We need an underground loader that digs broken ore at the face, carries it to a tipping point and runs the trip on its own. A driver must still be able to sit in it and take over. Our customers are single mines ordering one or two machines each, about 60 a year in all, so expect small changes from order to order. They have diesel bays underground and no charging. They stock 26.5-25 tyres on 22.00-25/3.0 rims, and their radios, scanners and lamps run on 24 V.

It carries 14 t of ore that weighs about 2.2 t/m³ when broken. I want at least 180 kN of breakout at the bucket lip, and at full dump the lip must still be 1.6 m above the floor. Loaded, it has to climb a 1:7 ramp and hold there with the engine dead. Travelling, it must stay under 3.0 m high, 3.4 m wide and 13 m long, and under 42 t empty. Our drives have tight corners: the whole machine has to turn inside a ring of 2.9 m inner and 8.2 m outer radius. The floors are rough, and all four wheels have to keep pulling. Air temperature runs from -20 to 50 °C. The cab needs roll-over protection to ISO 3471 and a second way out to ISO 2867.

We are a heavy plate and welding shop with some turning and boring. The cutting table takes plates up to 3 x 1.5 m, and we can't fold anything wider than 1.5 m. Try to keep the build cost under €650,000 a machine. I'd rather buy in whatever others already make in quantity.

## Design

**What the ore and the ramp ask**

1. **Load cases.** The payload weighs 14 t x 9.81 = 137 kN and fills 14 / 2.2 = 6.4 m³. At 38.1 t empty, the laden machine weighs 511 kN. A 1:7 ramp pulls back with 72 kN, and 3% rolling resistance adds 15 kN. The other hard cases are the linkage at stall and steering under load.

**Getting round the corner**

2. **A hinge in the middle.** A rigid frame of this length that just clears the 2.9 m inner radius swings its bucket corner out to 9.5 m with front steering, or its tail to 9.0 m with rear steering. Steering all four wheels would fit, but needs steered driving axles and room for 1,750 mm tyres to swing. I fold the frame by 42.5° either way, with both axles 1,800 mm from the hinge, so the rear wheels follow the front ones. The turning radius is 1,800 / tan 21.25° = 4.63 m. Plain rigid axles serve, which helps the price.

3. **Two hinge bearings 1,000 mm apart.** The cardan shaft, hoses and harness pass between them. Each bearing is a preloaded pair of taper rollers in a cartridge built into the front frame before the two frames meet. The lower one carries the vertical load. The upper one floats 3.2 mm either way, so welding errors can't set the two against each other. Bolted caps clamp the pins.

4. **Steering force.** Two 125 mm cylinders at 296 bar push with 363 kN and pull with 271 kN. At 372 mm from the hinge that gives 235 kN m straight ahead; at full lock it is 184. Whether that turns the laden machine at a standstill is still to be tested.

**Keeping four wheels down**

5. **The rear axle rocks, the front one is fixed.** A rocking front axle would let the raised load lean. The rear cradle turns 8° either way on hollow trunnions, which gives 2,010 x sin 8° = 280 mm between the wheels. The drive shaft runs through the front trunnion.

6. **The engine hangs behind the rear axle as counterweight.** The load sits 2,635 mm ahead of the front axle and takes 14 x 2,635 / 3,600 = 10.2 t off the rear one. With the boom level it reaches 387 mm further and takes 11.8 t. The rear axle carries about 21 t empty (estimate), so the machine stays down. But the 4.5 t bucket reaches out too, so (21 x 3,600 - 4.5 x 387) / 3,022 = 24.4 t would tip it straight ahead, and less when folded; wheel loaders are rated at half their folded tipping load, which asks 28 t here. Before release a tail counterweight must close that gap. At full lock the rear frame, about 21 t with its middle 2.2 m behind the hinge (estimate), draws in, and the machine tips at 24.4 - 21 x 2.2 x (1 - cos 42.5°) / 3.022 = 20.4 t. The missing 7.6 t ask for 7.6 x 3.022 / 5.85 = 3.9 t in the tail, which is then 5.85 m behind the front axle. That is 0.50 m³ of steel with its middle 5.49 m behind the hinge, only 100 mm before the tail plate, so much of it must hang behind that plate. How it does so without covering the towing eyes, or hiding the floor from the rear camera, has to be worked out.

7. **A bought diesel drive line.** Engine, converter, gearbox and planetary axles all come from makers in quantity, which serves the price. First gear is 120:1, so 1,770 N m becomes 53 kN m at each wheel. That is 4 x 53 / 0.875 = 242 kN of pull against 87 needed. Spring-applied brakes are rated 70 kN m an axle; holding on the ramp asks 72 x 0.875 = 63 kN m in all.

**Digging and tipping**

8. **One tilt cylinder through a lever and link.** A cylinder acting straight on the bucket would roll it back with its rod side, 697 kN. The lever reverses the motion, so the full 200 mm bore digs with 930 kN. The link then pulls 930 x 867 / 547 = 1,474 kN, which gives 1,474 x 387 / 2,528 = 226 kN at the lip, 100 mm behind its point. With the floor flat it is about 220.

9. **Lift cylinders sized at the top.** The linkage keeps the bucket nearly level, so bucket and load act at the bucket pin. At full height that is 18.5 t x 9.81 x 2.32 m = 421 kN m, about 440 with boom and lever (estimate). Two 170 mm cylinders give 1,344 kN x 0.386 m = 519 kN m there.

10. **Pins of two sizes.** The lever pivot bears about 2,400 kN at stall and the link's eyes 1,474 kN. On a 140 mm pin the link's 88 mm bushes see 120 MPa, which calls for case-hardened steel instead of bronze. The boom's other pins are 110 mm.

11. **A bucket of three steels.** Back and sides are S355. Bottom and floor, which scrape, are 25 and 38 mm wear steel. The lip is eight cast 42CrMo4 segments, lapped 160 mm under the floor and hardened at the edge. At 480 a year one pattern pays. The inside section of 2.33 m² times 2.99 m gives 7.0 m³.

**Driver, computer and the 3 m roof**

12. **The cab sinks into the left side.** Its floor is about 1,080 mm up. Set on the deck at 2,093 mm with the same 1,512 mm inside, its roof would pass 3.6 m. The driver sits sideways, as the machine runs both ways. Six M24 bolts through rubber mounts hold the cab in a roll-over. The door is in the front wall; a 650 x 470 mm push-out window in the left wall is the second exit.

13. **Stopping without a driver.** Scanners and cameras look both ways. Three stop buttons and a radio receiver stop the engine and cut the coil supply; valves centre and spring brakes close. Three sealed modules share a CAN line, so short harnesses serve each frame.

**Made from plate**

- Frames, boom, bucket and cab are welded from flat and folded plate. This needs no tooling, suits 60 a year and lets an order change a hole or a bracket.
- Each side rail is three plates and the bucket's back two, to fit table and folding width.
- Many flat pieces turn over to serve both sides.
- Bosses and hubs are turned, welded in with stock left inside, then bored in line.
- The greased pins are turned, hardened and ground.
- Bought: drive line, wheels, cylinders, pumps, valves, coolers, seat, sensors and lamps.
- Most hoses and leads run inside the rails. Those that cross the hinge are clamped on both sides of it and loop freely between, with slack for full lock.

**Order of assembly and service**

1. Weld, bore and paint the frames, boom, bucket and cab; press in the bushes.
2. Bolt the rear axle into its cradle, lift both in and fit the trunnions.
3. Fit steering cylinders, gearbox, engine with converter and pumps, and upper shaft.
4. Build the hinge cartridges into the front frame, fit its axle, bring it up and bolt the caps.
5. Add radiator, tank fittings, valves, modules, covers and cab.
6. Pin on lift and tilt cylinders, boom, lever, link and bucket.
7. Fit the wheels; fill, bleed and test.

For service, hoods, deck covers and belly guards unbolt. Two props hold the boom up and two bars lock the hinge.

**Check against the brief**

- 14 t payload: missed until the counterweight is on, as the machine tips too early; lifting force met through the whole lift; strength of frames and boom to be tested.
- Ore volume: met, 7.0 m³ for 6.4.
- Breakout 180 kN: to be tested. The cylinder gives 200 kN or more after the bucket's own weight, but until the counterweight is on the rear wheels lift first, at 21 x 9.81 x 3.6 / 3.96 = 187 kN, and that rests on an estimated axle load.
- Lip at full dump: met, about 1.9 m for 1.6. The bucket pin stands 4.07 m up and the lip hangs 2.15 m below it.
- Ramp: met for pull and holding, by the ratings, even with 3.9 x 9.81 / 7 = 5.5 kN more for the counterweight.
- Size: met at 2.62 m high, 3.05 m wide and 11.49 m long as drawn, which leaves 1.5 m for what the counterweight adds behind the tail.
- Mass: likely missed. It is 38.1 t as drawn, which leaves 3.9 t for the counterweight and bigger cylinders. The counterweight takes all of that (estimate), and the model holds no fuel or oil. Full tanks add about 1 t (estimate), which makes 43 t for 42. Plates or tanks must get lighter, and both frames must be weighed to settle by how much.
- Turning ring: met, 3.27 m inside and 7.32 m outside.
- Four wheels pulling: met up to 8° of rocking.
- Tyres and 24 V: met in size and voltage. Laden, each front tyre carries (38.1 - 21 + 14 + 10.2) / 2 = 20.7 t (estimate); the buyer must say whether the ply rating in stock allows that.
- -20 to 50 °C: to be tested. The hydraulic oil has two coolers of its own.
- ISO 3471: to be tested.
- ISO 2867: missed at full left lock, where only the window is left as a way out; otherwise to be tested.
- Running on its own: to be tested in a mine.
- Table and folding limits: met by splitting plates. The largest measure 2,990 mm one way and 1,495 mm the other, and the widest fold is 1,495 mm.
- €650,000: not costed; parts and shop hours must be priced before release. The bought drive line, rigid axles and untooled plate serve it.

**What I trade away**

- A load that sticks in the tipped bucket at full height would ask about 720 kN m (estimate), and the boom would sink over its relief valve. Before release the lift cylinders need a bore of more than 170 x √(720 / 519) = 200 mm, which slows the lift. At 210 mm, with the same wall, the barrel's collar measures 255 mm and passes between the tower plates, 262 mm apart. Thicker rods, the props that fit over them, the hoses, and boom and pins under half as much force again have to be worked out. So does another way for the leads of the front frame's two cameras: they run down between barrel and outer tower plate, where under 9 mm would be left for their 8. The model still has the 170 mm lift cylinders and no tail counterweight.
- At full left lock the front frame blocks the cab door, leaving only the window, the second exit. That is one way out where two are asked, so the brief is missed there: the door must move, or the steering stop on that side must come in earlier without spoiling the turning ring.
- The split plates cost extra butt welds in loaded frames.

design.py (build123d, millimetres) builds the pieces and their assembly, and ends with product, the parts list, where each made piece names the folder of its shop programs. Its other words: bodies: what moves as one, the first standing still; joins: how the copies of a body hold; joints: a tree, each at 0 in the pose drawn; stops: copies that meet at the end of a range; loops: pins that close a linkage; couples: gears, screws, belts and cables; rolls: how it runs on the floor; cables: drawn only; order: each copy with the way it comes from, and how far; show: about six seconds of the product at work; along: threaded on before the wire is fixed; digs: goes into the ground; carries: the load of its use; yearly: how many are made in a year; spec: the ratings, loads, sizes and flows of such a product; drives: what moves each axis; tools: tool points with their payload. Part 1 of 6:

FILE: design.py
"""Articulated underground loader, 14 t class. x forward, y to the left; the origin lies on the floor under the steering hinge."""

import math

from build123d import *


FORE, AFT, LEFT, RIGHT, UP, DOWN = (1, 0, 0), (-1, 0, 0), (0, 1, 0), (0, -1, 0), (0, 0, 1), (0, 0, -1)


def side(width, x=0, z=0):
    """The upright plane so far to the right of the middle: sketched in x and z, extruded outward."""
    return Plane((x, -width, z), FORE, RIGHT)


def cross(x, y=0, z=0):
    """The plane across the machine: sketched in y and z, extruded forward."""
    return Plane((x, y, z), LEFT, FORE)


def level(z, x=0, y=0):
    return Plane((x, y, z), FORE, UP)


def facet(corners, outward):
    """The plane through the first three corners, facing outward."""
    a, b, c = map(Vector, corners[:3])
    normal = (b - a).cross(c - a).normalized()
    return Plane(a, b - a, normal * math.copysign(1, normal.dot(Vector(outward))))


def circle_of(count, diameter, start=0):
    return [(diameter / 2 * math.cos(a := math.radians(start + 360 * k / count)), diameter / 2 * math.sin(a)) for k in range(count)]


def corners_of(a, b, x=0, y=0):
    return [(x + i * a, y + j * b) for i in (-1, 1) for j in (-1, 1)]


def rect(x0, x1, y0, y1, r=0):
    return [(x0, y0, r), (x1, y0, r), (x1, y1, r), (x0, y1, r)]


def beside(path, distance):
    """The path moved to its left."""
    ways = [(Vector(b) - Vector(a)).normalized() for a, b in zip(path, path[1:])]
    lefts = [Vector(-w.Y, w.X) for w in ways]
    moved = [Vector(p) + (a + b) * (distance / (1 + a.dot(b))) for p, a, b in zip(path, lefts[:1] + lefts, lefts + lefts[-1:])]
    return [(p.X, p.Y) for p in moved]


# ---- Stock plate, its inner bend radii, and holes
T2, T3, T6, T8, T10, T13, T16, T19 = 1.9, 3.04, 6.35, 7.94, 9.53, 12.7, 15.88, 19.05
T25, T32, T38, T51, T76, T102 = 25.4, 31.75, 38.1, 50.8, 76.2, 101.6
BEND_RADIUS = {T6: 16, T8: 20, T10: 25, T13: 40}
FOLD_OUTSIDE = BEND_RADIUS[T13] + T13
PITCH = {3: 0.5, 4: 0.7, 12: 1.75, 14: 2, 16: 2, 20: 2.5, 24: 3}
CLEAR = {3: 3.4, 4: 4.5, 12: 13.5, 14: 15, 16: 17.5, 20: 22, 24: 26}
WELD_PLAY, WELD_TOUCH = 2, 0.15  # a boss or tube in its flame-cut hole: the play across, and the gap on the side where it lies
PACKING = {12: 2.5, 16: 3}  # ISO 7089 washers fill the gap that lets a bolted piece onto the welded frame
FOOT, BLIND_THREAD = 13, 16  # the foot of a bolted unit; the thread for its bolts where oil lies behind

# ---- Axes
TYRE_R, TRACK = 875, 2010
AXLE_Z, REAR_AXLE, FRONT_AXLE = TYRE_R, -1800, 1800
STEER, ROCK = 42.5, 8
HINGES = (590, 1590)  # heights of the two hinge bearings
BOOM_PIVOT, LEVER_HEAD, LIFT_BASE = (540, 2055), (2640, 2190), (590, 1220)
BUCKET_PIN, LIFT_ROD, TILT_BASE = (3230, 560), (2050, 1560), (1050, 1785)
LEVER_PIVOT, LEVER_FOOT, LINK_PIN, CROSS_TUBE = (2580, 1280), (2490, 625), (3055, 905), (2215, 1185)
STEER_BASE, STEER_ROD, STEER_Z = (-1054, 380), (200, 370), 900
BOOM_RANGE, TILT_LENGTHS = (-3, 70), (1320, 1945)
ROLL_BACK, LEVER_DUMP = 38, 55.5  # against the boom: the bucket meets its stops, and the lever its saddle

# ---- Linkage pins. Bosses and hubs are welded in rough, and bored in line afterwards
PIN_D, PIN_PLAY, PIN_FLANGE_D, PIN_FLANGE_T = 110, 0.3, 180, 20
PIN_BOLTS, CENTRE_HOLE, STEER_FLANGE_T, UNION_H = circle_of(4, 148, 45), 7, 16, 25
NIPPLE_D, NIPPLE_PITCH, NIPPLE_THREAD, GREASE_WAY, GREASE_DUCT = 16, 1.5, 12, 14.5, 8  # DIN 3404 M16 x 1.5
PIN_PORT_D = 24  # a wider way reaches the middle of the linkage's pins; their nipples sit in M24 x 1.5 reducers
BOSS_D, BOSS_L, HUB_D, BUSH_D, BUSH_L, BUSH_PRESS, PIN_SEAL_W = 200, 80, 210, 130, 88, 0.1, 6
BUSH_SEAT = BUSH_L + PIN_SEAL_W
LEVER_PIN_D, LEVER_BUSH_D, LEVER_BOSS_D, LEVER_FLANGE_D, LEVER_BOLTS = 140, 160, 220, 215, circle_of(4, 180, 45)  # it bears 2400 kN at stall
LEVER_OUTLET, LINK_OUTLET = 112, 116  # degrees from the front, square to the lever's and the link's load
LINK_EYES = (LEVER_FOOT, LINK_PIN)  # their pins, bosses, bushes and seals are of the lever's size
WIDE_FORK, NARROW_FORK, LONG_HUB, SHORT_HUB = 220, T102, 218, BUSH_L + 2 * PIN_SEAL_W
ARM_Y = 420
FORKS = [  # place, middle, gap, the side that the pin comes from
    *[(at, s * ARM_Y, WIDE_FORK, s) for at in (BOOM_PIVOT, LIFT_BASE, BUCKET_PIN) for s in (-1, 1)],
    *[(LIFT_ROD, s * ARM_Y, NARROW_FORK, s) for s in (-1, 1)], *[(at, 0, NARROW_FORK, -1) for at in (TILT_BASE, LEVER_HEAD, *LINK_EYES)]]
LONG_HUBS = [(at, s * ARM_Y) for at in (BOOM_PIVOT, BUCKET_PIN) for s in (-1, 1)]
FORK_INSET = 21  # a plate behind the face of its boss
STEER_PIN_D, STEER_FORK, STEER_FLANGE_D, LUG_REACH, LUG_R = 70, 72, 136, 180, 85
STEER_BOLTS, LUG_THREAD, LUG = circle_of(3, 108), 24, [(-LUG_REACH, -LUG_R), (0, 0, LUG_R), (-LUG_REACH, LUG_R)]

# ---- Rear frame. Each rail is three plates, to fit the cutting table
RAIL_IN = 502
RAIL_OUT, RAIL_TOP, RAIL_SEAMS = RAIL_IN + T38, 2100, (-2930, -1450)
BODY, BELT, EAVES = 1285, 1055, 1860  # half width inside the side walls; top of the bumper; foot of the chamfer
TAIL, QUARTER, BAY_END, NOSE = -5590, -4760, -3650, -190
TAIL_HALF, SLOPE_END, FLOOR_TOP, SILL_Z, KEEL_Z = 900, -4890, 573, 460, 540
RAIL, LEDGE, FLOOR, SILL = side(RAIL_IN), level(BELT - T25), level(FLOOR_TOP - T19), level(SILL_Z)
WALL, BULKHEAD_X = side(BODY), -275
AXLE_HALF_HEIGHT = 150
AXLE_NOTCH = AXLE_Z + (AXLE_HALF_HEIGHT + RAIL_OUT * math.sin(math.radians(ROCK))) / math.cos(math.radians(ROCK))
REAR_ARCH = [(-2855, FLOOR_TOP - T19), (-2855, 1130), (-2765, 1470), (-2580, 1850)]
FRONT_ARCH = [(-970, 1850), (-790, 1300), (-790, 850), (-860, SILL_Z + T13 + 1.8)]
TANK_END = REAR_ARCH[0][0] - T10
TANK_TOP = 1790  # of the oil tank
APEX = (QUARTER, -BODY, 720)


def quarter(x, z):
    """A point on the bumper's slanted rear quarter."""
    return (x, -BODY + (BODY - TAIL_HALF) * (QUARTER - x) / (QUARTER - TAIL), z)


def shoulder(x, z):
    """A point on the chamfer between side wall and deck."""
    return (x, -BODY + (z - EAVES) * math.tan(math.radians(38)), z)


def deck(a, b):
    return [shoulder(*a), shoulder(*b), (b[0], -RAIL_OUT, b[1]), (a[0], -RAIL_OUT, a[1])]


QUARTER_PLATE = [quarter(QUARTER, BELT), quarter(TAIL, BELT), quarter(TAIL, 745), quarter(SLOPE_END, 520), APEX]
CHINE = [APEX, quarter(SLOPE_END, 520), (-4360, -BODY, 520)]
SLOPE_TAIL = TAIL + 7.6  # its lower corner meets the tail plate
SLOPE = [(SLOPE_TAIL, -TAIL_HALF, 790), (SLOPE_TAIL, TAIL_HALF, 790), *[(SLOPE_END, s * quarter(SLOPE_END - 8, 0)[1], FLOOR_TOP) for s in (-1, 1)]]
DECK_LINE = [(BAY_END, 1940), (-2520, 2080), (-1030, 2080), (NOSE, 2015)]
DECKS = [deck(a, b) for a, b in zip(DECK_LINE, DECK_LINE[1:])]
SHOULDERS = [[shoulder(*p) for p in points] for points in (
    [DECK_LINE[1], DECK_LINE[0], (BAY_END, EAVES), (-2575, EAVES), (-2520, 1925)],
    [DECK_LINE[2], DECK_LINE[1], (-2520, 1925), (-2400, 1985), (-2200, 2030), (-1600, 2025), (-1180, 1965), (-1030, 1905)],
    [DECK_LINE[3], DECK_LINE[2], (-1030, 1905), (-973, EAVES), (NOSE, EAVES)])]
RAIL_WAY, FUEL_WAY = (-700, 1700), (-3400, -740)
TANK_STRIP = [shoulder(x, z) for x, z in ((-200, 2000), (-950, 2000), (-950, 1965), (-200, 1965))]
LOUVRE_AT, LOUVRE_SIZE = (-3230, 1405), (510, 560)
LOUVRE_BOLTS = corners_of(232, 256)
STEER_STOP = (-655, 720)
TOW_EYE, TOW_EYE_D, TOW_WINDOW = (-5490, 915), 70, (360, 680, 830, 995)  # each rail ends in an eye for a shackle, behind a window in the tail plate
REAR_RING, FRONT_RING, RING_D, RING_WALL, RING_L = (-3145, 887), (-493, 1033), 300, 20, 40
PORT_D, PORT_BOLTS, PORT_HOLE, PORT_STAND = 220, circle_of(4, 180, 45), 120, 83  # the flanges on the tanks
SUCTION_PORT, RETURN_PORT, SUCTION_D, SUCTION_WALL = (-700, 1450), (-700, 1690), 101.6, 3
BREATHER_PORT, BAFFLE = (-450, 1690), (-615, 1100)
OIL_SUMP, FUEL_SUMP = (-400, -1000), (-3250, -900)  # in the tanks' floors
SILL_TOP, SHELF_TOP, GUARD_D, GUARD_Y, GUARD_X = 1025, 1845, 48.3, 1204, -5050
SHELF = level(SHELF_TOP - T13)
COWL_X, COWL_TOP, BEAM_FOOT = (-5235, -4890), 2130, 2030
COWL_OUT, RADIATOR_BOLTS = RAIL_OUT + T13, [(-5070, 1390), (-5070, 1950)]
GRILLE_IN, HOOD_IN = COWL_OUT + PACKING[12], RAIL_OUT + PACKING[12]
GRILLE = [(-5120, -GRILLE_IN), (COWL_X[0] - 12, -GRILLE_IN), (-5460, -290), (-5460, 290), (COWL_X[0] - 12, GRILLE_IN), (-5120, GRILLE_IN)]
GRILLE_FOOT, GRILLE_CROWN, GRILLE_BOLTS = BELT + 5, 2075, [(-5160, 1450), (-5160, 2000)]
COWL_CAP = [(COWL_X[0], -COWL_OUT, COWL_TOP + 2), (COWL_X[0], COWL_OUT, COWL_TOP + 2), (-5470, 290, GRILLE_CROWN + 3), (-5470, -290, GRILLE_CROWN + 3)]
HOOD_X, HOOD_L, HOOD_TOP, HOOD_SKIRT, HOOD_BOLT_Z = (-4885, -3775), 1105, 2165, 2078, 2100
HOOD_BOLTS = (150, HOOD_L - 300)
HOOD = [(-HOOD_IN, HOOD_SKIRT), (-HOOD_IN, HOOD_TOP - T6), (HOOD_IN, HOOD_TOP - T6), (HOOD_IN, HOOD_SKIRT)]
DECK_COVER_X, DECK_COVER_L = (-2660, -1465), 1190
DECK_COVER_BOLTS = corners_of(DECK_COVER_L / 2 - 120, RAIL_IN + T38 / 2, DECK_COVER_L / 2)
DECK_HATCH_AT = (DECK_COVER_L / 2, -315)  # over the valves and the filter
DECK_HATCH_BOLTS = corners_of(438, 125, *DECK_HATCH_AT)
HANDLE, HOOD_HANDLES, CAB_HANDLE = ([(-80, 0, 0), (-80, 0, 65), (80, 0, 65), (80, 0, 0)], 16, None, 32), (HOOD_L - 180, 330), (1310, 1600)  # on a hood's top and on its left skirt
PROP_AT, PROP_L, PROP = (-4600, 1200), 700, [(-60, 120), (-60, 0), (60, 0), (60, 120)]  # laid over the lift rods, two of them hold the raised boom for service
PROP_STRIP, PROP_FOOT, PROP_HOLES = (35, 110), BELT + 20, (100, PROP_L - 100)  # a strip doubles each leg; one prop is stowed on the left ledge, the other upright on the bay wall
PROP_BOLTS, PROP_WALL_BOLTS = [(PROP_AT[0] + u, PROP_AT[1]) for u in PROP_HOLES], [(-PROP_AT[1], PROP_FOOT + u) for u in PROP_HOLES]
BELLY_GUARDS, BELLY_L = [(-4860, KEEL_Z), (-3900, KEEL_Z), (-1310, SILL_Z)], 950
BELLY_BOLTS = corners_of(BELLY_L / 2 - 100, RAIL_IN + T38 / 2, BELLY_L / 2)
TAIL_BOX_X, TAIL_BOX_TOP, TAIL_BOX_Y = (-5240, -4870), 1330, (620, 980)
TAIL_BOX = [(TAIL_BOX_X[1], BELT), (TAIL_BOX_X[1], TAIL_BOX_TOP), (TAIL_BOX_X[0], TAIL_BOX_TOP), (TAIL_BOX_X[0], BELT)]

# ---- Steering hinge and rocking cradle
HINGE_PIN_D, HINGE_STEM_D, HINGE_BEARING_D, HINGE_BEARING_W = 140, 120, 215, 123
HINGE_SEAT_D, HINGE_BORE = HINGE_STEM_D + 0.04, HINGE_BEARING_D - 0.04  # both rings are tight
HINGE_HOUSING_D, RETAINER_D, RETAINER_T, SEAL_D, SEAL_W = 320, 310, 20, 190, 12
SPACER_D, SPACER_L = 160, 43.5  # shrunk on between a bearing's cones and its jaws; the seals run on them
JAW_GAPS = [HINGE_BEARING_W + 2 * SPACER_L + play for play in (0.4, 6.4)]  # the lower hinge takes the thrust, the upper one floats
JAW_HALF, CAP_T, CAP_GAP, SLEEVE_TOP = 165, 150, 2, 162
HINGE_PLATE_R, HINGE_PORT_ANGLE = 220, 135
LOCK_L, LOCK_R, LOCK_PIN_D, LOCK_HOLE, LOCK_PIN_L = 500, 65, 60, 62, 150  # the steering lock's two bars are stowed on and under the upper hinge plate; laid across the hinge, they are pinned to their lug
LOCK_PINS = [(290, -330), (290, LOCK_L - 330)]
LOCK_EYE = (-200, LOCK_PINS[0][1] - math.sqrt(LOCK_L ** 2 - (LOCK_PINS[0][0] + 200) ** 2))
CAP_BOLTS, RETAINER_BOLTS, END_CAP_BOLTS = (-133, -88, 88, 133), circle_of(8, 268, 22.5), circle_of(4, 76, 45)
JAW = [(x, s * y) for s in (-1, 1) for x, y in [(BULKHEAD_X, 330), (BULKHEAD_X + 60, 330), (-70, JAW_HALF), (-CAP_GAP / 2, JAW_HALF)][::-s]]
CAP = rect(CAP_GAP / 2, CAP_T, -JAW_HALF, JAW_HALF)
HOLD_HOLE, JAW_HOLDS, CAP_HOLDS = 7, corners_of(60, 130, -150), corners_of(45, 110.5, 75)  # for the mill's fixture
JAW_LEVELS = [z + offset for z, gap in zip(HINGES, JAW_GAPS) for offset in (-gap / 2 - T51, gap / 2)]
CRADLE_END, CRADLE_HUB_AT, CRADLE_HUB_L, CRADLE_HUB_D, CRADLE_BUSH_D = 445, 435, 70, 360, 290
TRUNNION_D, TRUNNION_BORE, TRUNNION_FLANGE_D, TRUNNION_FLANGE_T, SEAT_D, SEAT_AT, SEAT_L = 260, 215, 380, 25, 400, 512, 70
TRUNNION_BOLTS, TRUNNION_L = circle_of(6, 330), SEAT_AT + SEAT_L - CRADLE_HUB_AT
RING_HOLD_HOLE, RING_HOLDS, HOUSING_HOLDS = 8, corners_of(142, 82), corners_of(110, 77)  # for the boring fixture
CRADLE_WALL = STEER_BASE[0] - LUG_REACH - REAR_AXLE - T51
CRADLE_PORTS, CRADLE_LIP = [REAR_AXLE + s * (CRADLE_END + T51 / 2) for s in (-1, 1)], 5
AXLE_BOLTS, AXLE_PAD_T, AXLE_PAD_HALF = corners_of(165, 35), 35, 205
AXLE_DOWELS, DOWEL_D, DOWEL_L, DOWEL_HOLE = [(-100, 0), (100, 0)], 20, 60, 20.5
AXLE_PAD_Y, AXLE_TOP = 370, AXLE_Z + AXLE_HALF_HEIGHT

TOWER_IN, TOWER_OUT = ARM_Y - WIDE_FORK / 2 - FORK_INSET - T38, ARM_Y + WIDE_FORK / 2 + FORK_INSET
FRONT_OUT, TOWER_BACK, FRONT_BULKHEAD, FRONT_TOP, FRONT_KEEL, FRONT_END = TOWER_OUT + T38, 335, STEER_ROD[0] + LUG_REACH, 1810, 460, FRONT_AXLE + AXLE_PAD_HALF
TILT_WALL, TILT_WALL_Z, TOWER_WAYS = 835, (1450, 1950), [(880, 1000), (520, 1620)]  # ways for hoses and leads
TOWER_NOSE, STOP_L = 1240, 120
FENDER, FENDER_OUT = [(790, 720), (805, 1210), (920, 1570), (1130, 1860), (1420, 1935), (1815, 1880)], 1240
WING, WING_OUT = [(1415, 2025), (956, 2025), (715, 1644), (782, 1250)], 950
WING_Y, WING_HATCH_AT, WING_HATCH_BOLTS = (FRONT_OUT + WING_OUT) / 2, (225, (WING_OUT - FRONT_OUT) / 2 - T10), corners_of(125, 115)
FENDER_FOOT_Z = 775
BRACKET_BOLTS = [(FRONT_BULKHEAD + T38 / 2, y) for y in (-40, 40)]

# ---- Boom. Each arm is a box with a solid nose, to fit the cutting table
ARM_TOP = [(780, 2268), (1030, 2270), (1617, 2170), (2278, 1975), (2690, 1750), (2930, 1440), (3085, 990)]
ARM_UNDER, ARM_HEEL_R = [(1800, 1690), (900, 1880)], 154
PROP_SEAT, KNEE_R = [(1840, 1682), (1849, 1480)], 130  # under the knee the edge stands square to the boom prop
SOLE_RUN_OUT = 120  # the box's sole runs on past the knee
ARM_OUT, TUBE_D, TUBE_WALL, EYE_R, LINK_FORK_R, LINK_R = ARM_Y + NARROW_FORK / 2 + T32, 254, 57, 135, 145, 155
LEVER_WAISTS = [(2492, 1570), (2418, 1035)]  # where it passes the cross tube
LEVER_CORE = [(2300, 745), (2900, 1040), (2900, 2120), (2300, 1930)]  # it is solid as far as the link and the tilt rod leave room
ARM_CAP = beside([(640, 2195), *ARM_TOP[:-1]], -15 - T13)[1:]
BRIDGE_X, BRIDGE_Z = (1700, 1860), (2175, 2440)
BRIDGE = [(BRIDGE_X[1], BRIDGE_Z[1]), (BRIDGE_X[0], BRIDGE_Z[1]), (BRIDGE_X[0], BRIDGE_Z[0])]

# ---- Bucket. Its shell is two halves, to fit table and brake
BUCKET_HALF = 1495
SHELL, HEEL_END = [(3635, 1470), (3392, 830), (3472, 430), (3692, 295)], (4550, 252)
BUCKET_TOP, LIP_TIP = (4490, 2010), (5745, 454)
SPADE, NOTCH_HALF, NOTCH_DEPTH, NOTCH_R = 115, 300, 280, 120
BUCKET_TUBE, BUCKET_TUBE_D, BUCKET_TUBE_WALL = (3315, 1050), 230, 30  # leads the link's pull to the ribs
HEEL_BOX = (665, 240)  # a plate from so far down the back to so far along the bottom closes the heel into a box against twisting
HEEL_SHOES, BUTT = (-1350, -850, -ARM_Y, ARM_Y, 850, 1350), 6.2  # at a knuckle, a plate starts so far on, where the one before it ends
LIP_NOSE, LIP_LAP, LIP_TAIL, LIP_GAP = 180, 160, 30, 3  # cast lip segments: the nose stands before the floor's edge, the tail is lapped and welded under it
LIP_T, LIP_LAND, LIP_BEVEL, SEGMENT_L, SEGMENT_PITCH, DRAFT = LIP_TAIL + T38, 8, 25, 363, 366, 2
FLOOR_AIM = (LIP_TIP[0] - 6, LIP_TIP[1] + LIP_TAIL)
LIP_SWEEP = math.degrees(math.atan2(SPADE, BUCKET_HALF))
LIP_ROOT = math.dist(HEEL_END, FLOOR_AIM) + SPADE - LIP_NOSE
POCKET_HALF = 180  # the crest is open for the lever when the bucket is rolled back
CUTTER_SEAM = [(4350, 1935), (4590, 1290), (4890, 690), (5100, 333)]
CREST = [(4190, 2110), (3920, 2075), (3570, 1830), (3632, 1490)]


def across(a, b):
    """The plane of a bucket plate whose outside runs from a to b; it is extruded into the bucket."""
    way = Vector(b[0] - a[0], 0, b[1] - a[1]).normalized()
    return Plane((a[0], 0, a[1]), way, (-way.Z, 0, way.X))


# ---- Cab. Its left side, and all below the deck
CAB_X, CAB_Y, CAB_WELL_Y, CAB_SHELF, CAB_ROOF = (-1455, -260), (-90, 1380), 560, 2125, 2595
CAB_MOUNT_H, DECK_TOP = CAB_SHELF - DECK_LINE[1][1] - T13, DECK_LINE[1][1] + T13
CAB_FLOOR = SILL_TOP + CAB_MOUNT_H
CAB_TREAD = CAB_FLOOR + T25
CAB_BACK = [(-1000, CAB_SHELF), (-770, 1340), (-755, CAB_TREAD)]
CAB_BACK_FOLDS = [(CAB_BACK[0][0], CAB_SHELF - 3.6), CAB_BACK[1], (CAB_BACK[2][0], CAB_BACK[2][1] + 0.1)]
CAB_MOUNTS, DECK_MOUNTS, SILL_EDGE = corners_of(170, 340, -510, 955), [(-1400, 610), (-1400, 1060)], 1350  # six M24 bolts hold the cab in a roll-over
PLUG_D, GROMMET_D, PLUGS = 32, 60, [(DECK_COVER_X[1] + u, v) for u, v in DECK_COVER_BOLTS if v > 0]  # a socket reaches the deck cover's bolts through the cab
TOE_HOLE, FRONT_TOE_HOLE = rect(-670, -370, 600, 760, 30), rect(800, 1100, 600, 760, 30)
SIDE_WINDOW = [(-1320, 2175, 30), (-370, 2175, 30), (-480, 2480, 150), (-1320, 2480, 40)]
REAR_WINDOW, FRONT_WINDOW = rect(20, 1000, 2175, 2480, 40), rect(170, 560, 2175, 2425, 40)
ESCAPE_WINDOW, GASKET_W = rect(-965, -315, 2095, 2565, 60), 8  # the second exit of ISO 2867, in the left wall, to be pushed out
AIR_UNIT_AT = (-1190, 1100)
AIR_SLOTS = [rect(AIR_UNIT_AT[0] - 90, AIR_UNIT_AT[0] + 90, z, z + 22, 8) for z in range(2180, 2400, 38)]
DOORWAY, DOOR_WINDOW = rect(690, 1190, 1130, 2500, 60), rect(760, 1120, 2050, 2440, 40)  # in the front wall, beside the seat, which faces right
DOOR_IN, DOOR_GAP = CAB_X[1] + T13, 4
DOOR_OUT, DOOR_HINGES, DOOR_LOCK, DOOR_AXIS, LEAF_REACH = DOOR_IN + DOOR_GAP + T13, (1350, 2060), (1150, 1700), (DOOR_IN + DOOR_GAP + 30, 635), 62
PANE_T, PANE_LAP, TAPE_T, CAB_LAMPS, CAB_LAMP_Z = 10, 15, 3, (-14, 1320), 2470
SENSOR_SHELF, SENSOR_X, SCANNER_Y, CAMERA_Y = level(2445), -137, 460, 230  # both look over boom and bucket
SENSOR_LEADS = [(y, SENSOR_SHELF.origin.Z + 55) for y in (CAMERA_Y, SCANNER_Y)]
STICK_Y, STICK_Z, BACK_WAY = 900, 1730, (Vector(CAB_BACK_FOLDS[0]) - Vector(CAB_BACK[1])).normalized()
BACK_FACE = Plane((CAB_BACK[1][0], STICK_Y, CAB_BACK[1][1]), (BACK_WAY.X, 0, BACK_WAY.Y), (BACK_WAY.Y, 0, -BACK_WAY.X)).offset(T13)

# ---- Drive line
CRANK_X, CRANK_Z, UPPER_SHAFT_Z, CONVERTER_L = -3400, 1150, 1550, 560
SAE1_PILOT, SAE1_BOLTS = 511.2, circle_of(12, 530.2, 15)  # SAE J617 No. 1 flywheel housing
PUMP_PADS, SAE_C_PILOT, SAE_C_BOLTS = [(-270, 380), (270, 380), (0, 60)], 127, [(0, -90.5), (0, 90.5)]  # SAE J744 C
PUMP_PAD_AT = 440
DROP_GEARS, DROP_GEAR_X = (195, 205), (300, 360)  # pitch radii on the converter's rotor and output
GEAR_TRAIN = [(100, 125), (70, 145), (79, 156)]  # pitch radii of first gear's three stages
GEAR_SHAFT_Z = [UPPER_SHAFT_Z - sum(map(sum, GEAR_TRAIN[:n])) for n in range(4)]
GEAR_X, GEAR_FACE, GEAR_ROOM = (-850, -590, -510), 70, (-870, -425)
BEVEL_GEARS = (60.5, 225)
GEARBOX_IN, GEARBOX_REAR, CARDAN_FLANGE, CARDAN_CROSS = -1300, -960, 340, 230
FLANGE_D, FLANGE_T, FLANGE_BOLTS, YOKE = 200, 16, circle_of(4, 165, 45), CARDAN_FLANGE - CARDAN_CROSS  # ISO 12667 T200; the crossed teeth that carry the torque are left flat
FLANGE_ROOM = 15  # round the gearbox's front flange, which moves on the rubber mounts
PINION_STUB, SUPPORT_STUB, SPLINE_D = (362, 430), (560, 630), 70
SLEEVE_L, SLIP = 70, 10  # a splined sleeve floats so far either way on its stub
SUPPORT_BOLTS = circle_of(4, 300, 45)
MOUNT_H, MOUNT_FOOT, MOUNT_Y, MOUNT_HOLE, REBOUND_H = 40, 25, 430, 50, 30
ENGINE_MOUNTS = [(CRANK_X + x, s * MOUNT_Y, 1000) for x in (-1150, -200) for s in (-1, 1)]
GEARBOX_MOUNTS = [(x, s * MOUNT_Y, 1250) for x in (-850, -560) for s in (-1, 1)]
PLANETS, RIM_SEAT, RIM_HEEL = circle_of(3, 204), 317.5, 279.5  # rim 22.00-25/3.0
HUB_RATIO, WHEEL_STUDS, WHEEL_FACE, HUB_BEARINGS = 6, circle_of(24, 520), TRACK / 2 - 10, (680, 825)


def swung(point, centre, degrees):
    moved = (Vector(point) - Vector(centre)).rotate(Axis.Z, degrees) + Vector(centre)
    return (moved.X, moved.Y)


LIFT_LENGTHS = [math.dist(LIFT_BASE, swung(LIFT_ROD, BOOM_PIVOT, a)) for a in (BOOM_RANGE[0] - 0.5, BOOM_RANGE[1])]
STEER_LENGTHS = [math.dist(STEER_BASE, swung(STEER_ROD, (0, 0), a)) for a in (STEER + 0.5, -STEER - 0.5)]
LIFT = dict(bore=170, rod=90, wall=17.5, pin=PIN_D, eye=190, widths=(LONG_HUB, SHORT_HUB), neck=130, cap=40, piston=90, gland=100, lengths=LIFT_LENGTHS, ports=(LEFT, LEFT), stub=15, holds=True)
TILT = dict(bore=200, rod=100, wall=22.5, pin=PIN_D, eye=200, widths=(SHORT_HUB, SHORT_HUB), neck=185, cap=50, piston=100, gland=110, lengths=TILT_LENGTHS, ports=(UP, DOWN), stub=95, holds=True)
STEERING = dict(bore=125, rod=63, wall=10, pin=STEER_PIN_D, eye=130, widths=(70, 70), neck=100, cap=30, piston=60, gland=70, lengths=STEER_LENGTHS, ports=(UP, UP), stub=15)

# ---- Control module
CASE, CASE_WALL, CASE_FLOOR, CASE_EARS = (182, 170, 40), 14, 10, 120
CASE_BOLTS, POCKET_R, BOARD_THREAD, LID_THREAD = [(-106, 0), (106, 0)], 10, 6, 10
BOARD, BOARD_T, SPACER_H, PLUG_PEG = (130, 84), 1.6, 6, 4.6
BOARD_SCREWS, GLANDS, GLAND_D, GLAND_Z = corners_of(60, 37), (-30, 30), 16, 27
LID_SCREWS = [(i * (CASE[0] / 2 - 4.5), j * (CASE[1] / 2 - 4.5)) for i in (-1, 0, 1) for j in (-1, 0, 1) if i or j]
GROOVE_OFFSET, GROOVE_W, GROOVE_DEPTH, CORD_D = 3.5, 2.7, 1.5, 2  # the lid squeezes the O-ring by a quarter

# ---- Units on two M12 bolts: half the bolt spacing, and for each copy its carrier, place, upward way and the way of its bolts
CAB_INSIDE, LAMP_HALF_GUARD, SENSOR_Z = CAB_SHELF + T13, 66, SENSOR_SHELF.origin.Z + T13
HOSE_Z, CROSSINGS = 1125, [(50, 405, 105), (22, 340, 35)]  # what crosses the hinge on each side: diameter, y beside the gearbox, y at the front bulkhead
NOZZLE_X, NOZZLE_Z = (-3900, -3200), 2085  # over the turbocharger and over the pumps
RELEASE_X, RELEASE_Z, RELEASE_H = -2650, 1825, 125  # the electric pump that releases the brakes for towing
HORN_AT = (-5360, 150)  # behind the grille
UNITS = {
    "Lamp": (75, [*[("Tail box", (TAIL_BOX_X[0], y, 1175), AFT, UP) for y in (-890, -710, 710, 890)],
                  *[("Lamp bridge", (BRIDGE_X[0] + T13, y, 2290), FORE, LEFT) for y in (-300, 300)],
                  *[("Cab front", (DOOR_IN, y, CAB_LAMP_Z), FORE, UP) for y in CAB_LAMPS], ("Shelf", (-4450, -750, SHELF_TOP - T13), DOWN, FORE)]),
    "Stop button": (55, [*[("Tail box end", (-5130, s * (TAIL_BOX_Y[1] + T13), 1190), (0, s, 0), UP) for s in (-1, 1)], ("Cab well wall", (-340, CAB_WELL_Y, 1950), LEFT, UP)]),
    "Stop receiver": (85, [("Cab shelf", (-600, 60, CAB_INSIDE), UP, FORE)]),
    "Main switch": (65, [("Tail box end", (-4980, TAIL_BOX_Y[1] + T13, 1190), LEFT, UP)]),
    "Laser scanner": (85, [("Tail deck", (-5535, 0, BELT), UP, LEFT), ("Sensor shelf", (SENSOR_X, SCANNER_Y, SENSOR_Z), UP, RIGHT)]),
    "Camera": (85, [("Tail deck", (-5535, -300, BELT), UP, LEFT), *[("Wing cover", (1290, s * WING_Y, WING[0][1]), UP, RIGHT) for s in (-1, 1)], ("Sensor shelf", (SENSOR_X, CAMERA_Y, SENSOR_Z), UP, RIGHT)]),
    "Fire tank": (125, [("Ledge", (-4300, -950, BELT), UP, LEFT), ("Ledge", (-3850, 900, BELT), UP, LEFT)]),
    "Fire nozzle": (30, [("Hood beam", (x, s * (RAIL_OUT - T19), NOZZLE_Z), (0, -s, 0), (-s, 0, 0)) for s in (-1, 1) for x in NOZZLE_X]),
    "Fire release": (65, [("Tail box end", (-4980, -TAIL_BOX_Y[1] - T13, 1190), RIGHT, UP), ("Cab shelf", (-520, 470, CAB_INSIDE), UP, FORE)]),
    "Grease pump": (165, [("Ledge", (-3970, -920, BELT), UP, FORE)]),
    "Battery": (280, [("Ledge", (-4480, y, BELT), UP, FORE) for y in (720, 990)]),
    "Fuel filter": (125, [("Shelf", (-4780, -900, SHELF_TOP - T13), DOWN, LEFT)]),
    "Accumulator": (100, [("Shelf", (-3925, y, SHELF_TOP - T13), DOWN, LEFT) for y in (-1040, -720)]),
    "Silencer": (500, [("Shelf", (-4300, 860, SHELF_TOP - T13), DOWN, FORE)]),
    "Air cleaner": (200, [("Shelf", (-4030, -890, SHELF_TOP), UP, (math.sin(math.radians(15)), -math.cos(math.radians(15)), 0))]),
    "Radiator": (300, [("Tail deck", (-5235, 0, BELT), UP, RIGHT)]),
    "Steering valve": (170, [("Axle rail", (-1900, -RAIL_IN, 1700), LEFT, FORE)]),
    "Charging valve": (110, [("Axle rail", (-2400, -RAIL_IN, 1955), LEFT, FORE)]),
    "Brake valve": (110, [("Axle rail", (-1900, -RAIL_IN, 1955), LEFT, FORE)]),
    "Main valve": (200, [("Front bulkhead", (FRONT_BULKHEAD + T38, 0, 1370), FORE, LEFT)]),
    "Module housing": (CASE_BOLTS[1][0], [("Axle rail", (-1900, RAIL_IN, 1850), RIGHT, FORE), ("Front bulkhead", (FRONT_BULKHEAD + T38, 0, 1720), FORE, LEFT), ("Cab shelf", (-1200, 400, CAB_INSIDE), UP, LEFT)]),
    "Junction box": (120, [("Cowl side", (-5005, COWL_OUT, 1650), LEFT, UP), ("Axle rail", (-2350, RAIL_IN, 1850), RIGHT, FORE), ("Tilt wall", (TILT_WALL, 0, 1750), AFT, LEFT), ("Cab shelf", (-850, 250, CAB_INSIDE), UP, FORE)]),
    "Navigation computer": (150, [("Cab shelf", (-1250, 90, CAB_INSIDE), UP, LEFT)]),
    "Cab air unit": (140, [("Cab shelf", (*AIR_UNIT_AT, CAB_INSIDE), UP, FORE)]),
    "Return filter": (245, [("Tank rail", (-1165, -RAIL_IN, RETURN_PORT[1]), LEFT, FORE)]),
    "Suction manifold": (175, [("Axle rail", (-2700, -RAIL_IN, 1300), LEFT, FORE)]),
    "Rail clamp": (60, [(rail, (-700, s * RAIL_IN, HOSE_Z), (0, -s, 0), UP) for rail, s in (("Tank rail", -1), ("Hinge rail", 1))]),
    "Hose clamp": (240, [("Front bulkhead", (FRONT_BULKHEAD, 0, HOSE_Z), AFT, LEFT)]),
    "Seat": (110, [("Cab floor", (-520, 1130, CAB_TREAD), UP, FORE)]),
    "Pedal": (95, [("Cab floor", (x, 700, CAB_TREAD), UP, LEFT) for x in (-570, -455)]),
    "Joystick": (65, [("Cab back", tuple(BACK_FACE.from_local_coords((400, 0))), tuple(BACK_FACE.z_dir), LEFT), ("Cab door", (DOOR_IN + DOOR_GAP, STICK_Y, STICK_Z), AFT, RIGHT)]),
    "Display": (125, [("Cab well wall", (-550, CAB_WELL_Y, 1950), LEFT, FORE)]),
    "Hinge encoder": (45, [("Encoder bracket", (0, 0, FRONT_TOP), DOWN, FORE)]),
    "Door hinge": (25, [("Cab front", (DOOR_IN, DOOR_AXIS[1] - LEAF_REACH, z), FORE, DOWN) for z in DOOR_HINGES]),
    "Door leaf": (25, [("Cab door", (DOOR_OUT, DOOR_AXIS[1] + LEAF_REACH, z), FORE, DOWN) for z in DOOR_HINGES]),
    "Door lock": (85, [("Cab door", (DOOR_OUT, *DOOR_LOCK), FORE, DOWN)]),
    "Release pump": (130, [("Axle rail", (RELEASE_X, -RAIL_IN, RELEASE_Z), LEFT, FORE)]),
    "Horn": (70, [("Tail deck", (*HORN_AT, BELT), UP, LEFT)]),
}


LEAD_HOLE, WIRED_FROM_BEHIND = 22, ("Lamp", "Stop button", "Main switch", "Fire release", "Laser scanner", "Camera", "Horn")


def seats(unit):
    return [Plane(at, along, up).location for _, at, up, along in UNITS[unit][1]]


# ---------------------------------------------------------------- features that many pieces share

def outline(points):
    """A polygon; a third number rounds that corner."""
    with BuildSketch() as sketch:
        Polygon(*[p[:2] for p in points], align=None)
        for x, y, r in (p for p in points if len(p) > 2 and p[2]):
            fillet(sketch.vertices().sort_by_distance((x, y, 0))[0], r)
    return sketch.sketch


def belt(*circles):
    """The outline stretched anticlockwise round circles (x, y, r) and corners (x, y)."""
    centres, radii = [Vector(c[:2]) for c in circles], [c[2] if len(c) > 2 else 0 for c in circles]
    angles = []
    for k in range(len(circles)):
        step = centres[k] - centres[k - 1]
        angles.append(math.atan2(step.Y, step.X) - math.acos((radii[k - 1] - radii[k]) / step.length))
    on = lambda k, a: centres[k] + Vector(math.cos(a), math.sin(a)) * radii[k]
    with BuildSketch() as sketch:
        with BuildLine():
            for k, (a, b) in enumerate(zip(angles, angles[1:] + angles[:1])):
                Line(on(k - 1, a), on(k, a))
                if radii[k]:
                    ThreePointArc(on(k, a), on(k, a + (b - a) % math.tau / 2), on(k, b))
        make_face()
    return sketch.sketch


def seen(plane, points):
    return [tuple(plane.to_local_coords(Vector(p)))[:2] for p in points]


def seat_for(diameter, *places):
    """Holes for bosses or tubes that are welded in; each lies on the bottom of its hole."""
    return (diameter + WELD_PLAY, [(u, v + WELD_PLAY / 2 - WELD_TOUCH) for u, v in places])


def plate(thickness, shape, holes=(), windows=()):
    """A flat plate: its outline, holes as (diameter, places), and windows as outlines."""
    with BuildPart() as part:
        with BuildSketch():
            add(outline(shape) if isinstance(shape, list) else shape)
            for diameter, places in holes:
                with Locations(*places):
                    Circle(diameter / 2, mode=Mode.SUBTRACT)
            for window in windows:
                add(outline(window), mode=Mode.SUBTRACT)
        extrude(amount=thickness, dir=UP)
    return part.part


def slanted(thickness, corners, outward, **openings):
    return plate(thickness, seen(facet(corners, outward), corners), **openings)


def folded(thickness, path, width):
    """A plate bent along a path, with its thickness to the left of the path, extruded to its width."""
    radius, near, far = BEND_RADIUS[thickness], list(path), beside(path, thickness)
    for k in range(1, len(path) - 1):
        turns_left = (Vector(path[k]) - Vector(path[k - 1])).cross(Vector(path[k + 1]) - Vector(path[k])).Z > 0
        near[k], far[k] = (*near[k], radius + thickness * turns_left), (*far[k], radius + thickness * (not turns_left))
    return plate(width, near + far[::-1])


def flange(path, k):
    """The plane of a folded plate's k-th flange: x along the path, y across the width."""
    way = (Vector(path[k + 1]) - Vector(path[k])).normalized()
    return Plane(path[k], way, (way.Y, -way.X, 0))


def turned(profile):
    """A piece revolved about z from its (radius, z) profile."""
    with BuildPart() as part:
        with BuildSketch(Plane.XZ):
            add(outline(profile))
        revolve(axis=Axis.Z)
    return part.part


def ring(outer, bore, length, edge=1):
    o, b = outer / 2, bore / 2
    return turned([(b + edge, 0), (o - edge, 0), (o, edge), (o, length - edge), (o - edge, length), (b + edge, length), (b, length - edge), (b, edge)])


def block(x0, x1, y0, y1, z0, z1, r=0, mode=Mode.ADD):
    box = Solid.make_box(x1 - x0, y1 - y0, z1 - z0, Plane((x0, y0, z0)))
    add(box.chamfer(r, None, box.edges()) if r else box, mode=mode)


def bar(start, end, diameter, mode=Mode.ADD):
    way = Vector(end) - Vector(start)
    add(Solid.make_cylinder(diameter / 2, way.length, Plane(start, z_dir=way)), mode=mode)


def drill(plane, places, diameter, depth):
    """Holes into the plane's back."""
    add([Solid.make_cylinder(diameter / 2, depth, Plane(plane.from_local_coords(p), z_dir=-plane.z_dir)) for p in places], mode=Mode.SUBTRACT)


def tap(plane, places, size, depth):
    """Blind threads into the plane's back, drilled three pitches deeper."""
    core, bottom = (size - PITCH[size]) / 2, -depth - 3 * PITCH[size]
    hole = turned([(0, 0), (size / 2, 0), (size / 2, -depth), (core, -depth), (core, bottom), (0, bottom - 0.6 * core)])
    add([plane.location * Pos(*p) * hole for p in places], mode=Mode.SUBTRACT)


def unit_taps(carrier, plane, twin=False):
    """Where a flat carrier is tapped for its units; a plate that serves both sides has the holes of both."""
    spots = [(seat * Pos(s * UNITS[unit][0], 0)).position for unit in UNITS for seat, row in zip(seats(unit), UNITS[unit][1]) if row[0] == carrier for s in (-1, 1)]
    return (12, sorted({(round(u, 3), round(v, 3)) for u, v in seen(plane, [(p.X, -abs(p.Y) if twin else p.Y, p.Z) for p in spots])}))


def lead_holes(carrier, plane):
    """The ways for the leads, behind the middle of each unit."""
    return (LEAD_HOLE, sorted({*seen(plane, [at for unit in WIRED_FROM_BEHIND for on, at, *_ in UNITS[unit][1] if on == carrier])}))


def unit_faces(carrier, plane):
    """The face of each unit on a carrier, in the carrier's own axes, with its two bolts."""
    return [(Plane(plane.location.inverse() * seat), [(-half, 0), (half, 0)]) for unit, (half, rows) in UNITS.items() for seat, row in zip(seats(unit), rows) if row[0] == carrier]


def tap_for_units(carrier, plane, thickness, wired=False):
    """Taps a folded carrier for the units that stand on it."""
    for face, bolts in unit_faces(carrier, plane):
        drill(face, bolts, 12, thickness + 1)
        if wired:
            drill(face, [(0, 0)], LEAD_HOLE, thickness + 1)


def blind_unit_taps(carrier, plane):
    for face, bolts in unit_faces(carrier, plane):
        tap(face, bolts, 12, BLIND_THREAD)


def grease_port(face, depth):
    """A fitting's thread, and the way behind it."""
    drill(face, [(0, 0)], NIPPLE_D, NIPPLE_THREAD)
    drill(face, [(0, 0)], GREASE_WAY, depth)


def foot(unit, width):
    half = UNITS[unit][0]
    add(plate(FOOT, rect(-half - 15, half + 15, -width / 2, width / 2, 10), [(CLEAR[12], [(-half, 0), (half, 0)])]))


def edge_plane(height, way):
    """The upper (1) or lower (-1) edge of a rail, with places measured along it."""
    return Plane((0, height, T38 / 2), FORE, (0, way, 0))


def guard_taps(x0, x1):
    for x, z in BELLY_GUARDS:
        if places := [(x + u, 0) for u, v in BELLY_BOLTS if v > 0 and x0 < x + u < x1]:
            tap(edge_plane(z, -1), places, 16, 32)


def cover_taps(x0, x1):
    tap(edge_plane(RAIL_TOP, 1), [(x + u, 0) for x in DECK_COVER_X for u, v in DECK_COVER_BOLTS if v > 0 and x0 < x + u < x1], 12, 22)


def hood_taps(x0, x1):
    return (12, [(x + u, HOOD_BOLT_Z) for x in HOOD_X for u in HOOD_BOLTS if x0 < x + u < x1])


def shifted(places, at):
    return [(at[0] + u, at[1] + v) for u, v in places]


# ---------------------------------------------------------------- rear frame

def make_tail_rail():
    seam, top = RAIL_SEAMS[0], BEAM_FOOT
    with BuildPart() as part:
        add(plate(T38, [(SLOPE_TAIL, SLOPE[0][2]), (SLOPE_END, FLOOR_TOP), (SLOPE_END, KEEL_Z), (seam, KEEL_Z), (seam, top), (BAY_END, top), (BAY_END, BELT - T25, 80), (SLOPE_TAIL, BELT - T25)],
                  [(TOW_EYE_D, [TOW_EYE])], [rect(-3520, -3050, 1250, 1850, 100)]))  # way for air, hoses and harness
        guard_taps(TAIL, seam)
    return part.part


def make_axle_rail():
    a, b = RAIL_SEAMS
    with BuildPart() as part:
        add(plate(T38, [(a, KEEL_Z), (REAR_AXLE - 170, KEEL_Z), (REAR_AXLE - 170, AXLE_NOTCH, 30), (REAR_AXLE + 170, AXLE_NOTCH, 30), (REAR_AXLE + 170, SILL_Z), (b, SILL_Z), (b, RAIL_TOP), (a, RAIL_TOP)],
                  [unit_taps("Axle rail", RAIL, True)]))
        cover_taps(a, b)
    return part.part


def front_rail(name, plane, ways, ports=()):
    with BuildPart() as part:
        add(plate(T38, rect(RAIL_SEAMS[1], NOSE, SILL_Z, RAIL_TOP), ways))
        cover_taps(RAIL_SEAMS[1], NOSE)
        guard_taps(RAIL_SEAMS[1], NOSE)
        blind_unit_taps(name, plane)
        for port in ports:
            tap(Plane((*port, 0), FORE, DOWN), PORT_BOLTS, 12, BLIND_THREAD)
    return part.part


def make_hinge_rail():
    return front_rail("Hinge rail", side(-RAIL_OUT), [(120, [RAIL_WAY])])  # for the cab's harness


def make_tank_rail():
    ports = [SUCTION_PORT, RETURN_PORT, BREATHER_PORT]
    return front_rail("Tank rail", RAIL, [(SUCTION_D - 2 * SUCTION_WALL, ports)], ports)


def make_lower_bulkhead():
    return plate(T76, rect(-RAIL_IN, RAIL_IN, JAW_LEVELS[0] - 5, 770), [(FLANGE_D + 2 * FLANGE_ROOM, [(0, AXLE_Z)])])


def make_upper_bulkhead():
    half = [(330, 1400, 80), (RAIL_IN - 25, 1060), (RAIL_IN, 1060), (RAIL_IN, RAIL_TOP - 10)]
    return plate(T51, [*half, *[(-y, *rest) for y, *rest in half[::-1]]])


def make_cradle_wall():
    return plate(T51, rect(-RAIL_IN, RAIL_IN, 600, 1200), [seat_for(SEAT_D, (0, AXLE_Z))])


def make_mount_bracket():
    return plate(T32, rect(-80, 80, MOUNT_Y - RAIL_IN, 70), [(20, [(0, 0)])])


def make_slope_plate():
    return slanted(T25, SLOPE, DOWN)


def make_tank_floor():
    return plate(T19, [(SLOPE_END, -RAIL_OUT), (SLOPE_END, -1220), (CHINE[2][0], -BODY), (TANK_END, -BODY), (TANK_END, -RAIL_OUT)], [seat_for(PORT_D, FUEL_SUMP)])


def make_tank_end():
    return plate(T10, rect(-BODY, -RAIL_OUT, FLOOR_TOP, BELT - T25))


def make_ledge():
    return plate(T25, [(TANK_END, -RAIL_OUT), (TAIL, -RAIL_OUT), (TAIL, -TAIL_HALF), (QUARTER, -BODY), (TANK_END, -BODY)], [unit_taps("Ledge", LEDGE, True), (12, [(x, -y) for x, y in PROP_BOLTS]), seat_for(PORT_D, FUEL_WAY)])


def make_tail_deck():
    return plate(T25, rect(TAIL, COWL_X[1], -RAIL_OUT, RAIL_OUT), [unit_taps("Tail deck", LEDGE), lead_holes("Tail deck", LEDGE)])


def make_tail_plate():
    inner, outer, low, high = TOW_WINDOW
    return plate(T38, rect(-TAIL_HALF, TAIL_HALF, 745, BELT), windows=[rect(-outer, -inner, low, high, 40), rect(inner, outer, low, high, 40)])


def make_bumper_quarter():
    return slanted(T32, QUARTER_PLATE, RIGHT)


def make_bumper_chine():
    return slanted(T25, CHINE, RIGHT)


def make_bumper_side():
    end = REAR_ARCH[0][0]
    return plate(T32, [(QUARTER, BELT), (QUARTER, APEX[2]), (CHINE[2][0], CHINE[2][2]), (-3730, 505), (-3730, 550), (end, 535, 70), (end, BELT)],
                 [seat_for(PORT_D, REAR_RING)], [rect(-4455, -4155, 710, 855, 40), rect(-3950, -3670, 705, 850, 40)])


def make_rear_liner():
    return folded(T10, REAR_ARCH, BODY - RAIL_OUT)


def make_front_liner():
    return folded(T10, FRONT_ARCH, BODY - RAIL_OUT)


def make_bay_wall():
    top = DECK_LINE[0][1]
    return plate(T13, [(-BODY, BELT), (-RAIL_OUT, BELT), (-RAIL_OUT, top), (shoulder(0, top)[1], top), (-BODY, EAVES)], [(12, PROP_WALL_BOLTS)], [rect(-1000, -620, 1150, 1720, 60)])


def make_cooler_wall():
    (x, z), (w, h) = LOUVRE_AT, LOUVRE_SIZE
    return plate(T13, [(-3725, BELT), (REAR_ARCH[0][0], BELT), REAR_ARCH[1], REAR_ARCH[2], (-2575, EAVES), (BAY_END - 5, EAVES)],
                 [(12, shifted(LOUVRE_BOLTS, LOUVRE_AT))], [rect(x - w / 2 + 45, x + w / 2 - 45, z - h / 2 + 45, z + h / 2 - 45, 15)])


def make_tank_wall():
    return plate(T13, [(FRONT_ARCH[3][0], SILL_Z), (NOSE, SILL_Z), (NOSE, EAVES), (-973, EAVES), *FRONT_ARCH[1:3]], [seat_for(PORT_D, FRONT_RING)])


def make_sill_wall():
    return plate(T13, [(FRONT_ARCH[3][0], SILL_Z), (NOSE, SILL_Z), (NOSE, SILL_TOP - T38), (FRONT_ARCH[2][0], SILL_TOP - T38), FRONT_ARCH[2]], windows=[TOE_HOLE])


def band(top):
    return [(FRONT_ARCH[3][0], SILL_Z - 15), (NOSE, SILL_Z - 15, 40), (NOSE, top), (FRONT_ARCH[2][0], top), FRONT_ARCH[2]]


def make_wear_band():
    return plate(T19, band(SILL_TOP), [(RING_D + 20, [FRONT_RING])])


def make_step_plate():
    return plate(T19, band(SILL_TOP - T38), windows=[TOE_HOLE])


def make_sill_floor():
    return plate(T13, rect(FRONT_ARCH[3][0], NOSE - T19, -BODY, -RAIL_OUT), [seat_for(PORT_D, OIL_SUMP)])  # on the left, the hole lets mud out of the step


def make_sill_top():
    return plate(T38, rect(FRONT_ARCH[2][0] + T10, NOSE, RAIL_OUT, SILL_EDGE), [(24, CAB_MOUNTS)])


def make_sill_front():
    return plate(T19, rect(RAIL_OUT, BODY, SILL_Z, SILL_TOP - T38), windows=[FRONT_TOE_HOLE])


def make_tank_front():
    top = DECK_LINE[3][1]
    return plate(T19, [(-BODY, SILL_Z), (-RAIL_OUT, SILL_Z), (-RAIL_OUT, top), (shoulder(0, top)[1], top), (-BODY, EAVES)])


def make_tank_top():
    return plate(T10, rect(-940.3, NOSE - T19, -BODY, -RAIL_OUT))


def make_steering_stop():
    return plate(T38, rect(-45, 45, -75, 75, 10))

def make_stop_gusset():
    """It leads the steering stop's blow into the rail."""
    x, y = NOSE - T19, STEER_STOP[0] - 105
    return plate(T38, [(x, -RAIL_OUT), (x - 330, -RAIL_OUT), (x - 330, -RAIL_OUT - 40), (x - 40, y), (x, y)])


def make_tank_baffle():
    """The oil goes over it from the return to the suction pipe; its cut corners let the tank drain."""
    low = SILL_Z + T13
    return plate(T6, [(-BODY, BAFFLE[1]), (-BODY, low + 40), (40 - BODY, low), (-RAIL_OUT - 40, low), (-RAIL_OUT, low + 40), (-RAIL_OUT, BAFFLE[1])])


def make_rear_shoulder():
    return slanted(T13, SHOULDERS[0], RIGHT)


def make_arch_shoulder():
    return slanted(T13, SHOULDERS[1], RIGHT)


def make_tank_shoulder():
    return slanted(T13, SHOULDERS[2], RIGHT)


def make_tank_strip():
    return slanted(T13, TANK_STRIP, RIGHT)


def make_rear_deck():
    way = seen(facet(DECKS[0], UP), [(x, y, 1975) for x, y in ((-3530, -850), (-3230, -850), (-3230, -630), (-3530, -630))])
    return slanted(T13, DECKS[0], UP, windows=[[(*p, 60) for p in way]])  # for the intake pipe


def make_arch_deck():
    return slanted(T13, DECKS[1], UP)


def make_cab_deck():
    return plate(T13, [(x, -y) for x, y, _ in DECKS[1]], [(CLEAR[24], DECK_MOUNTS)])


def make_cab_beam():
    """Under the deck, it takes the bolts of the cab's two upper mounts."""
    x, y = DECK_MOUNTS[1]
    return plate(T76, rect(x - 80, x + 80, RAIL_OUT, y + 45), [(24, DECK_MOUNTS)])


def make_tank_deck():
    return slanted(T13, DECKS[2], UP)


def make_guard_ring():
    return plate(RING_L, Circle(RING_D / 2), [(RING_D - 2 * RING_WALL, [(0, 0)])])


def make_tank_boss():
    """Its threads are blind, so that none passes the flange's O-ring."""
    with BuildPart() as part:
        add(turned(rect(PORT_HOLE / 2, PORT_D / 2, 0, T32)))
        tap(level(T32), PORT_BOLTS, 12, BLIND_THREAD)
    return part.part


def make_shelf():
    y, x = GUARD_D / 2 - GUARD_Y, GUARD_X + GUARD_D / 2
    return plate(T13, [(BAY_END, -COWL_OUT), (x, -COWL_OUT), (x, y, 150 - GUARD_D / 2 + 1), (BAY_END, y)], [unit_taps("Shelf", SHELF, True)])


def bent_tube(corners, diameter, wall, radius):
    with BuildPart() as part:
        with BuildLine() as path:
            FilletPolyline(*corners, radius=radius)
        with BuildSketch(Plane(corners[0], z_dir=Vector(corners[1]) - Vector(corners[0]))):
            Circle(diameter / 2)
            if wall:
                Circle(diameter / 2 - wall, mode=Mode.SUBTRACT)
        sweep(path=path.wire())
    return part.part


GUARD_RAIL = ([(BAY_END, -GUARD_Y, 0), (GUARD_X, -GUARD_Y, 0), (GUARD_X, -COWL_OUT, 0)], GUARD_D, 4, 150)
GRAB_RAIL = ([(-5080, -COWL_OUT, 1480), (-5080, -1080, 1480), (-4680, -1080, 1420), (-4680, -1080, BELT)], 33.7, 3.2, 100)


SUCTION_PIPE = ([(SUCTION_PORT[0], -RAIL_OUT, SUCTION_PORT[1]), (SUCTION_PORT[0], -1000, SUCTION_PORT[1]), (SUCTION_PORT[0], -1000, SILL_Z + 120)], SUCTION_D, SUCTION_WALL, 300)
RETURN_PIPE = ([(RETURN_PORT[0], -RAIL_OUT, RETURN_PORT[1]), (RETURN_PORT[0], -1000, RETURN_PORT[1]), (-350, -1000, 800)], SUCTION_D, SUCTION_WALL, 300)  # it ends under the oil


def make_suction_pipe():
    return bent_tube(*SUCTION_PIPE)


def make_return_pipe():
    return bent_tube(*RETURN_PIPE)


def make_guard_rail():
    return bent_tube(*GUARD_RAIL)


def make_grab_rail():
    return bent_tube(*GRAB_RAIL)


def make_cowl_side():
    return plate(T13, rect(*COWL_X, BELT, COWL_TOP), [(12, GRILLE_BOLTS), (CLEAR[16], RADIATOR_BOLTS), unit_taps("Cowl side", WALL, True)])


def make_cowl_roof():
    return plate(T13, rect(*COWL_X, -COWL_OUT, COWL_OUT))


def make_cowl_cap():
    return slanted(T10, COWL_CAP, UP)
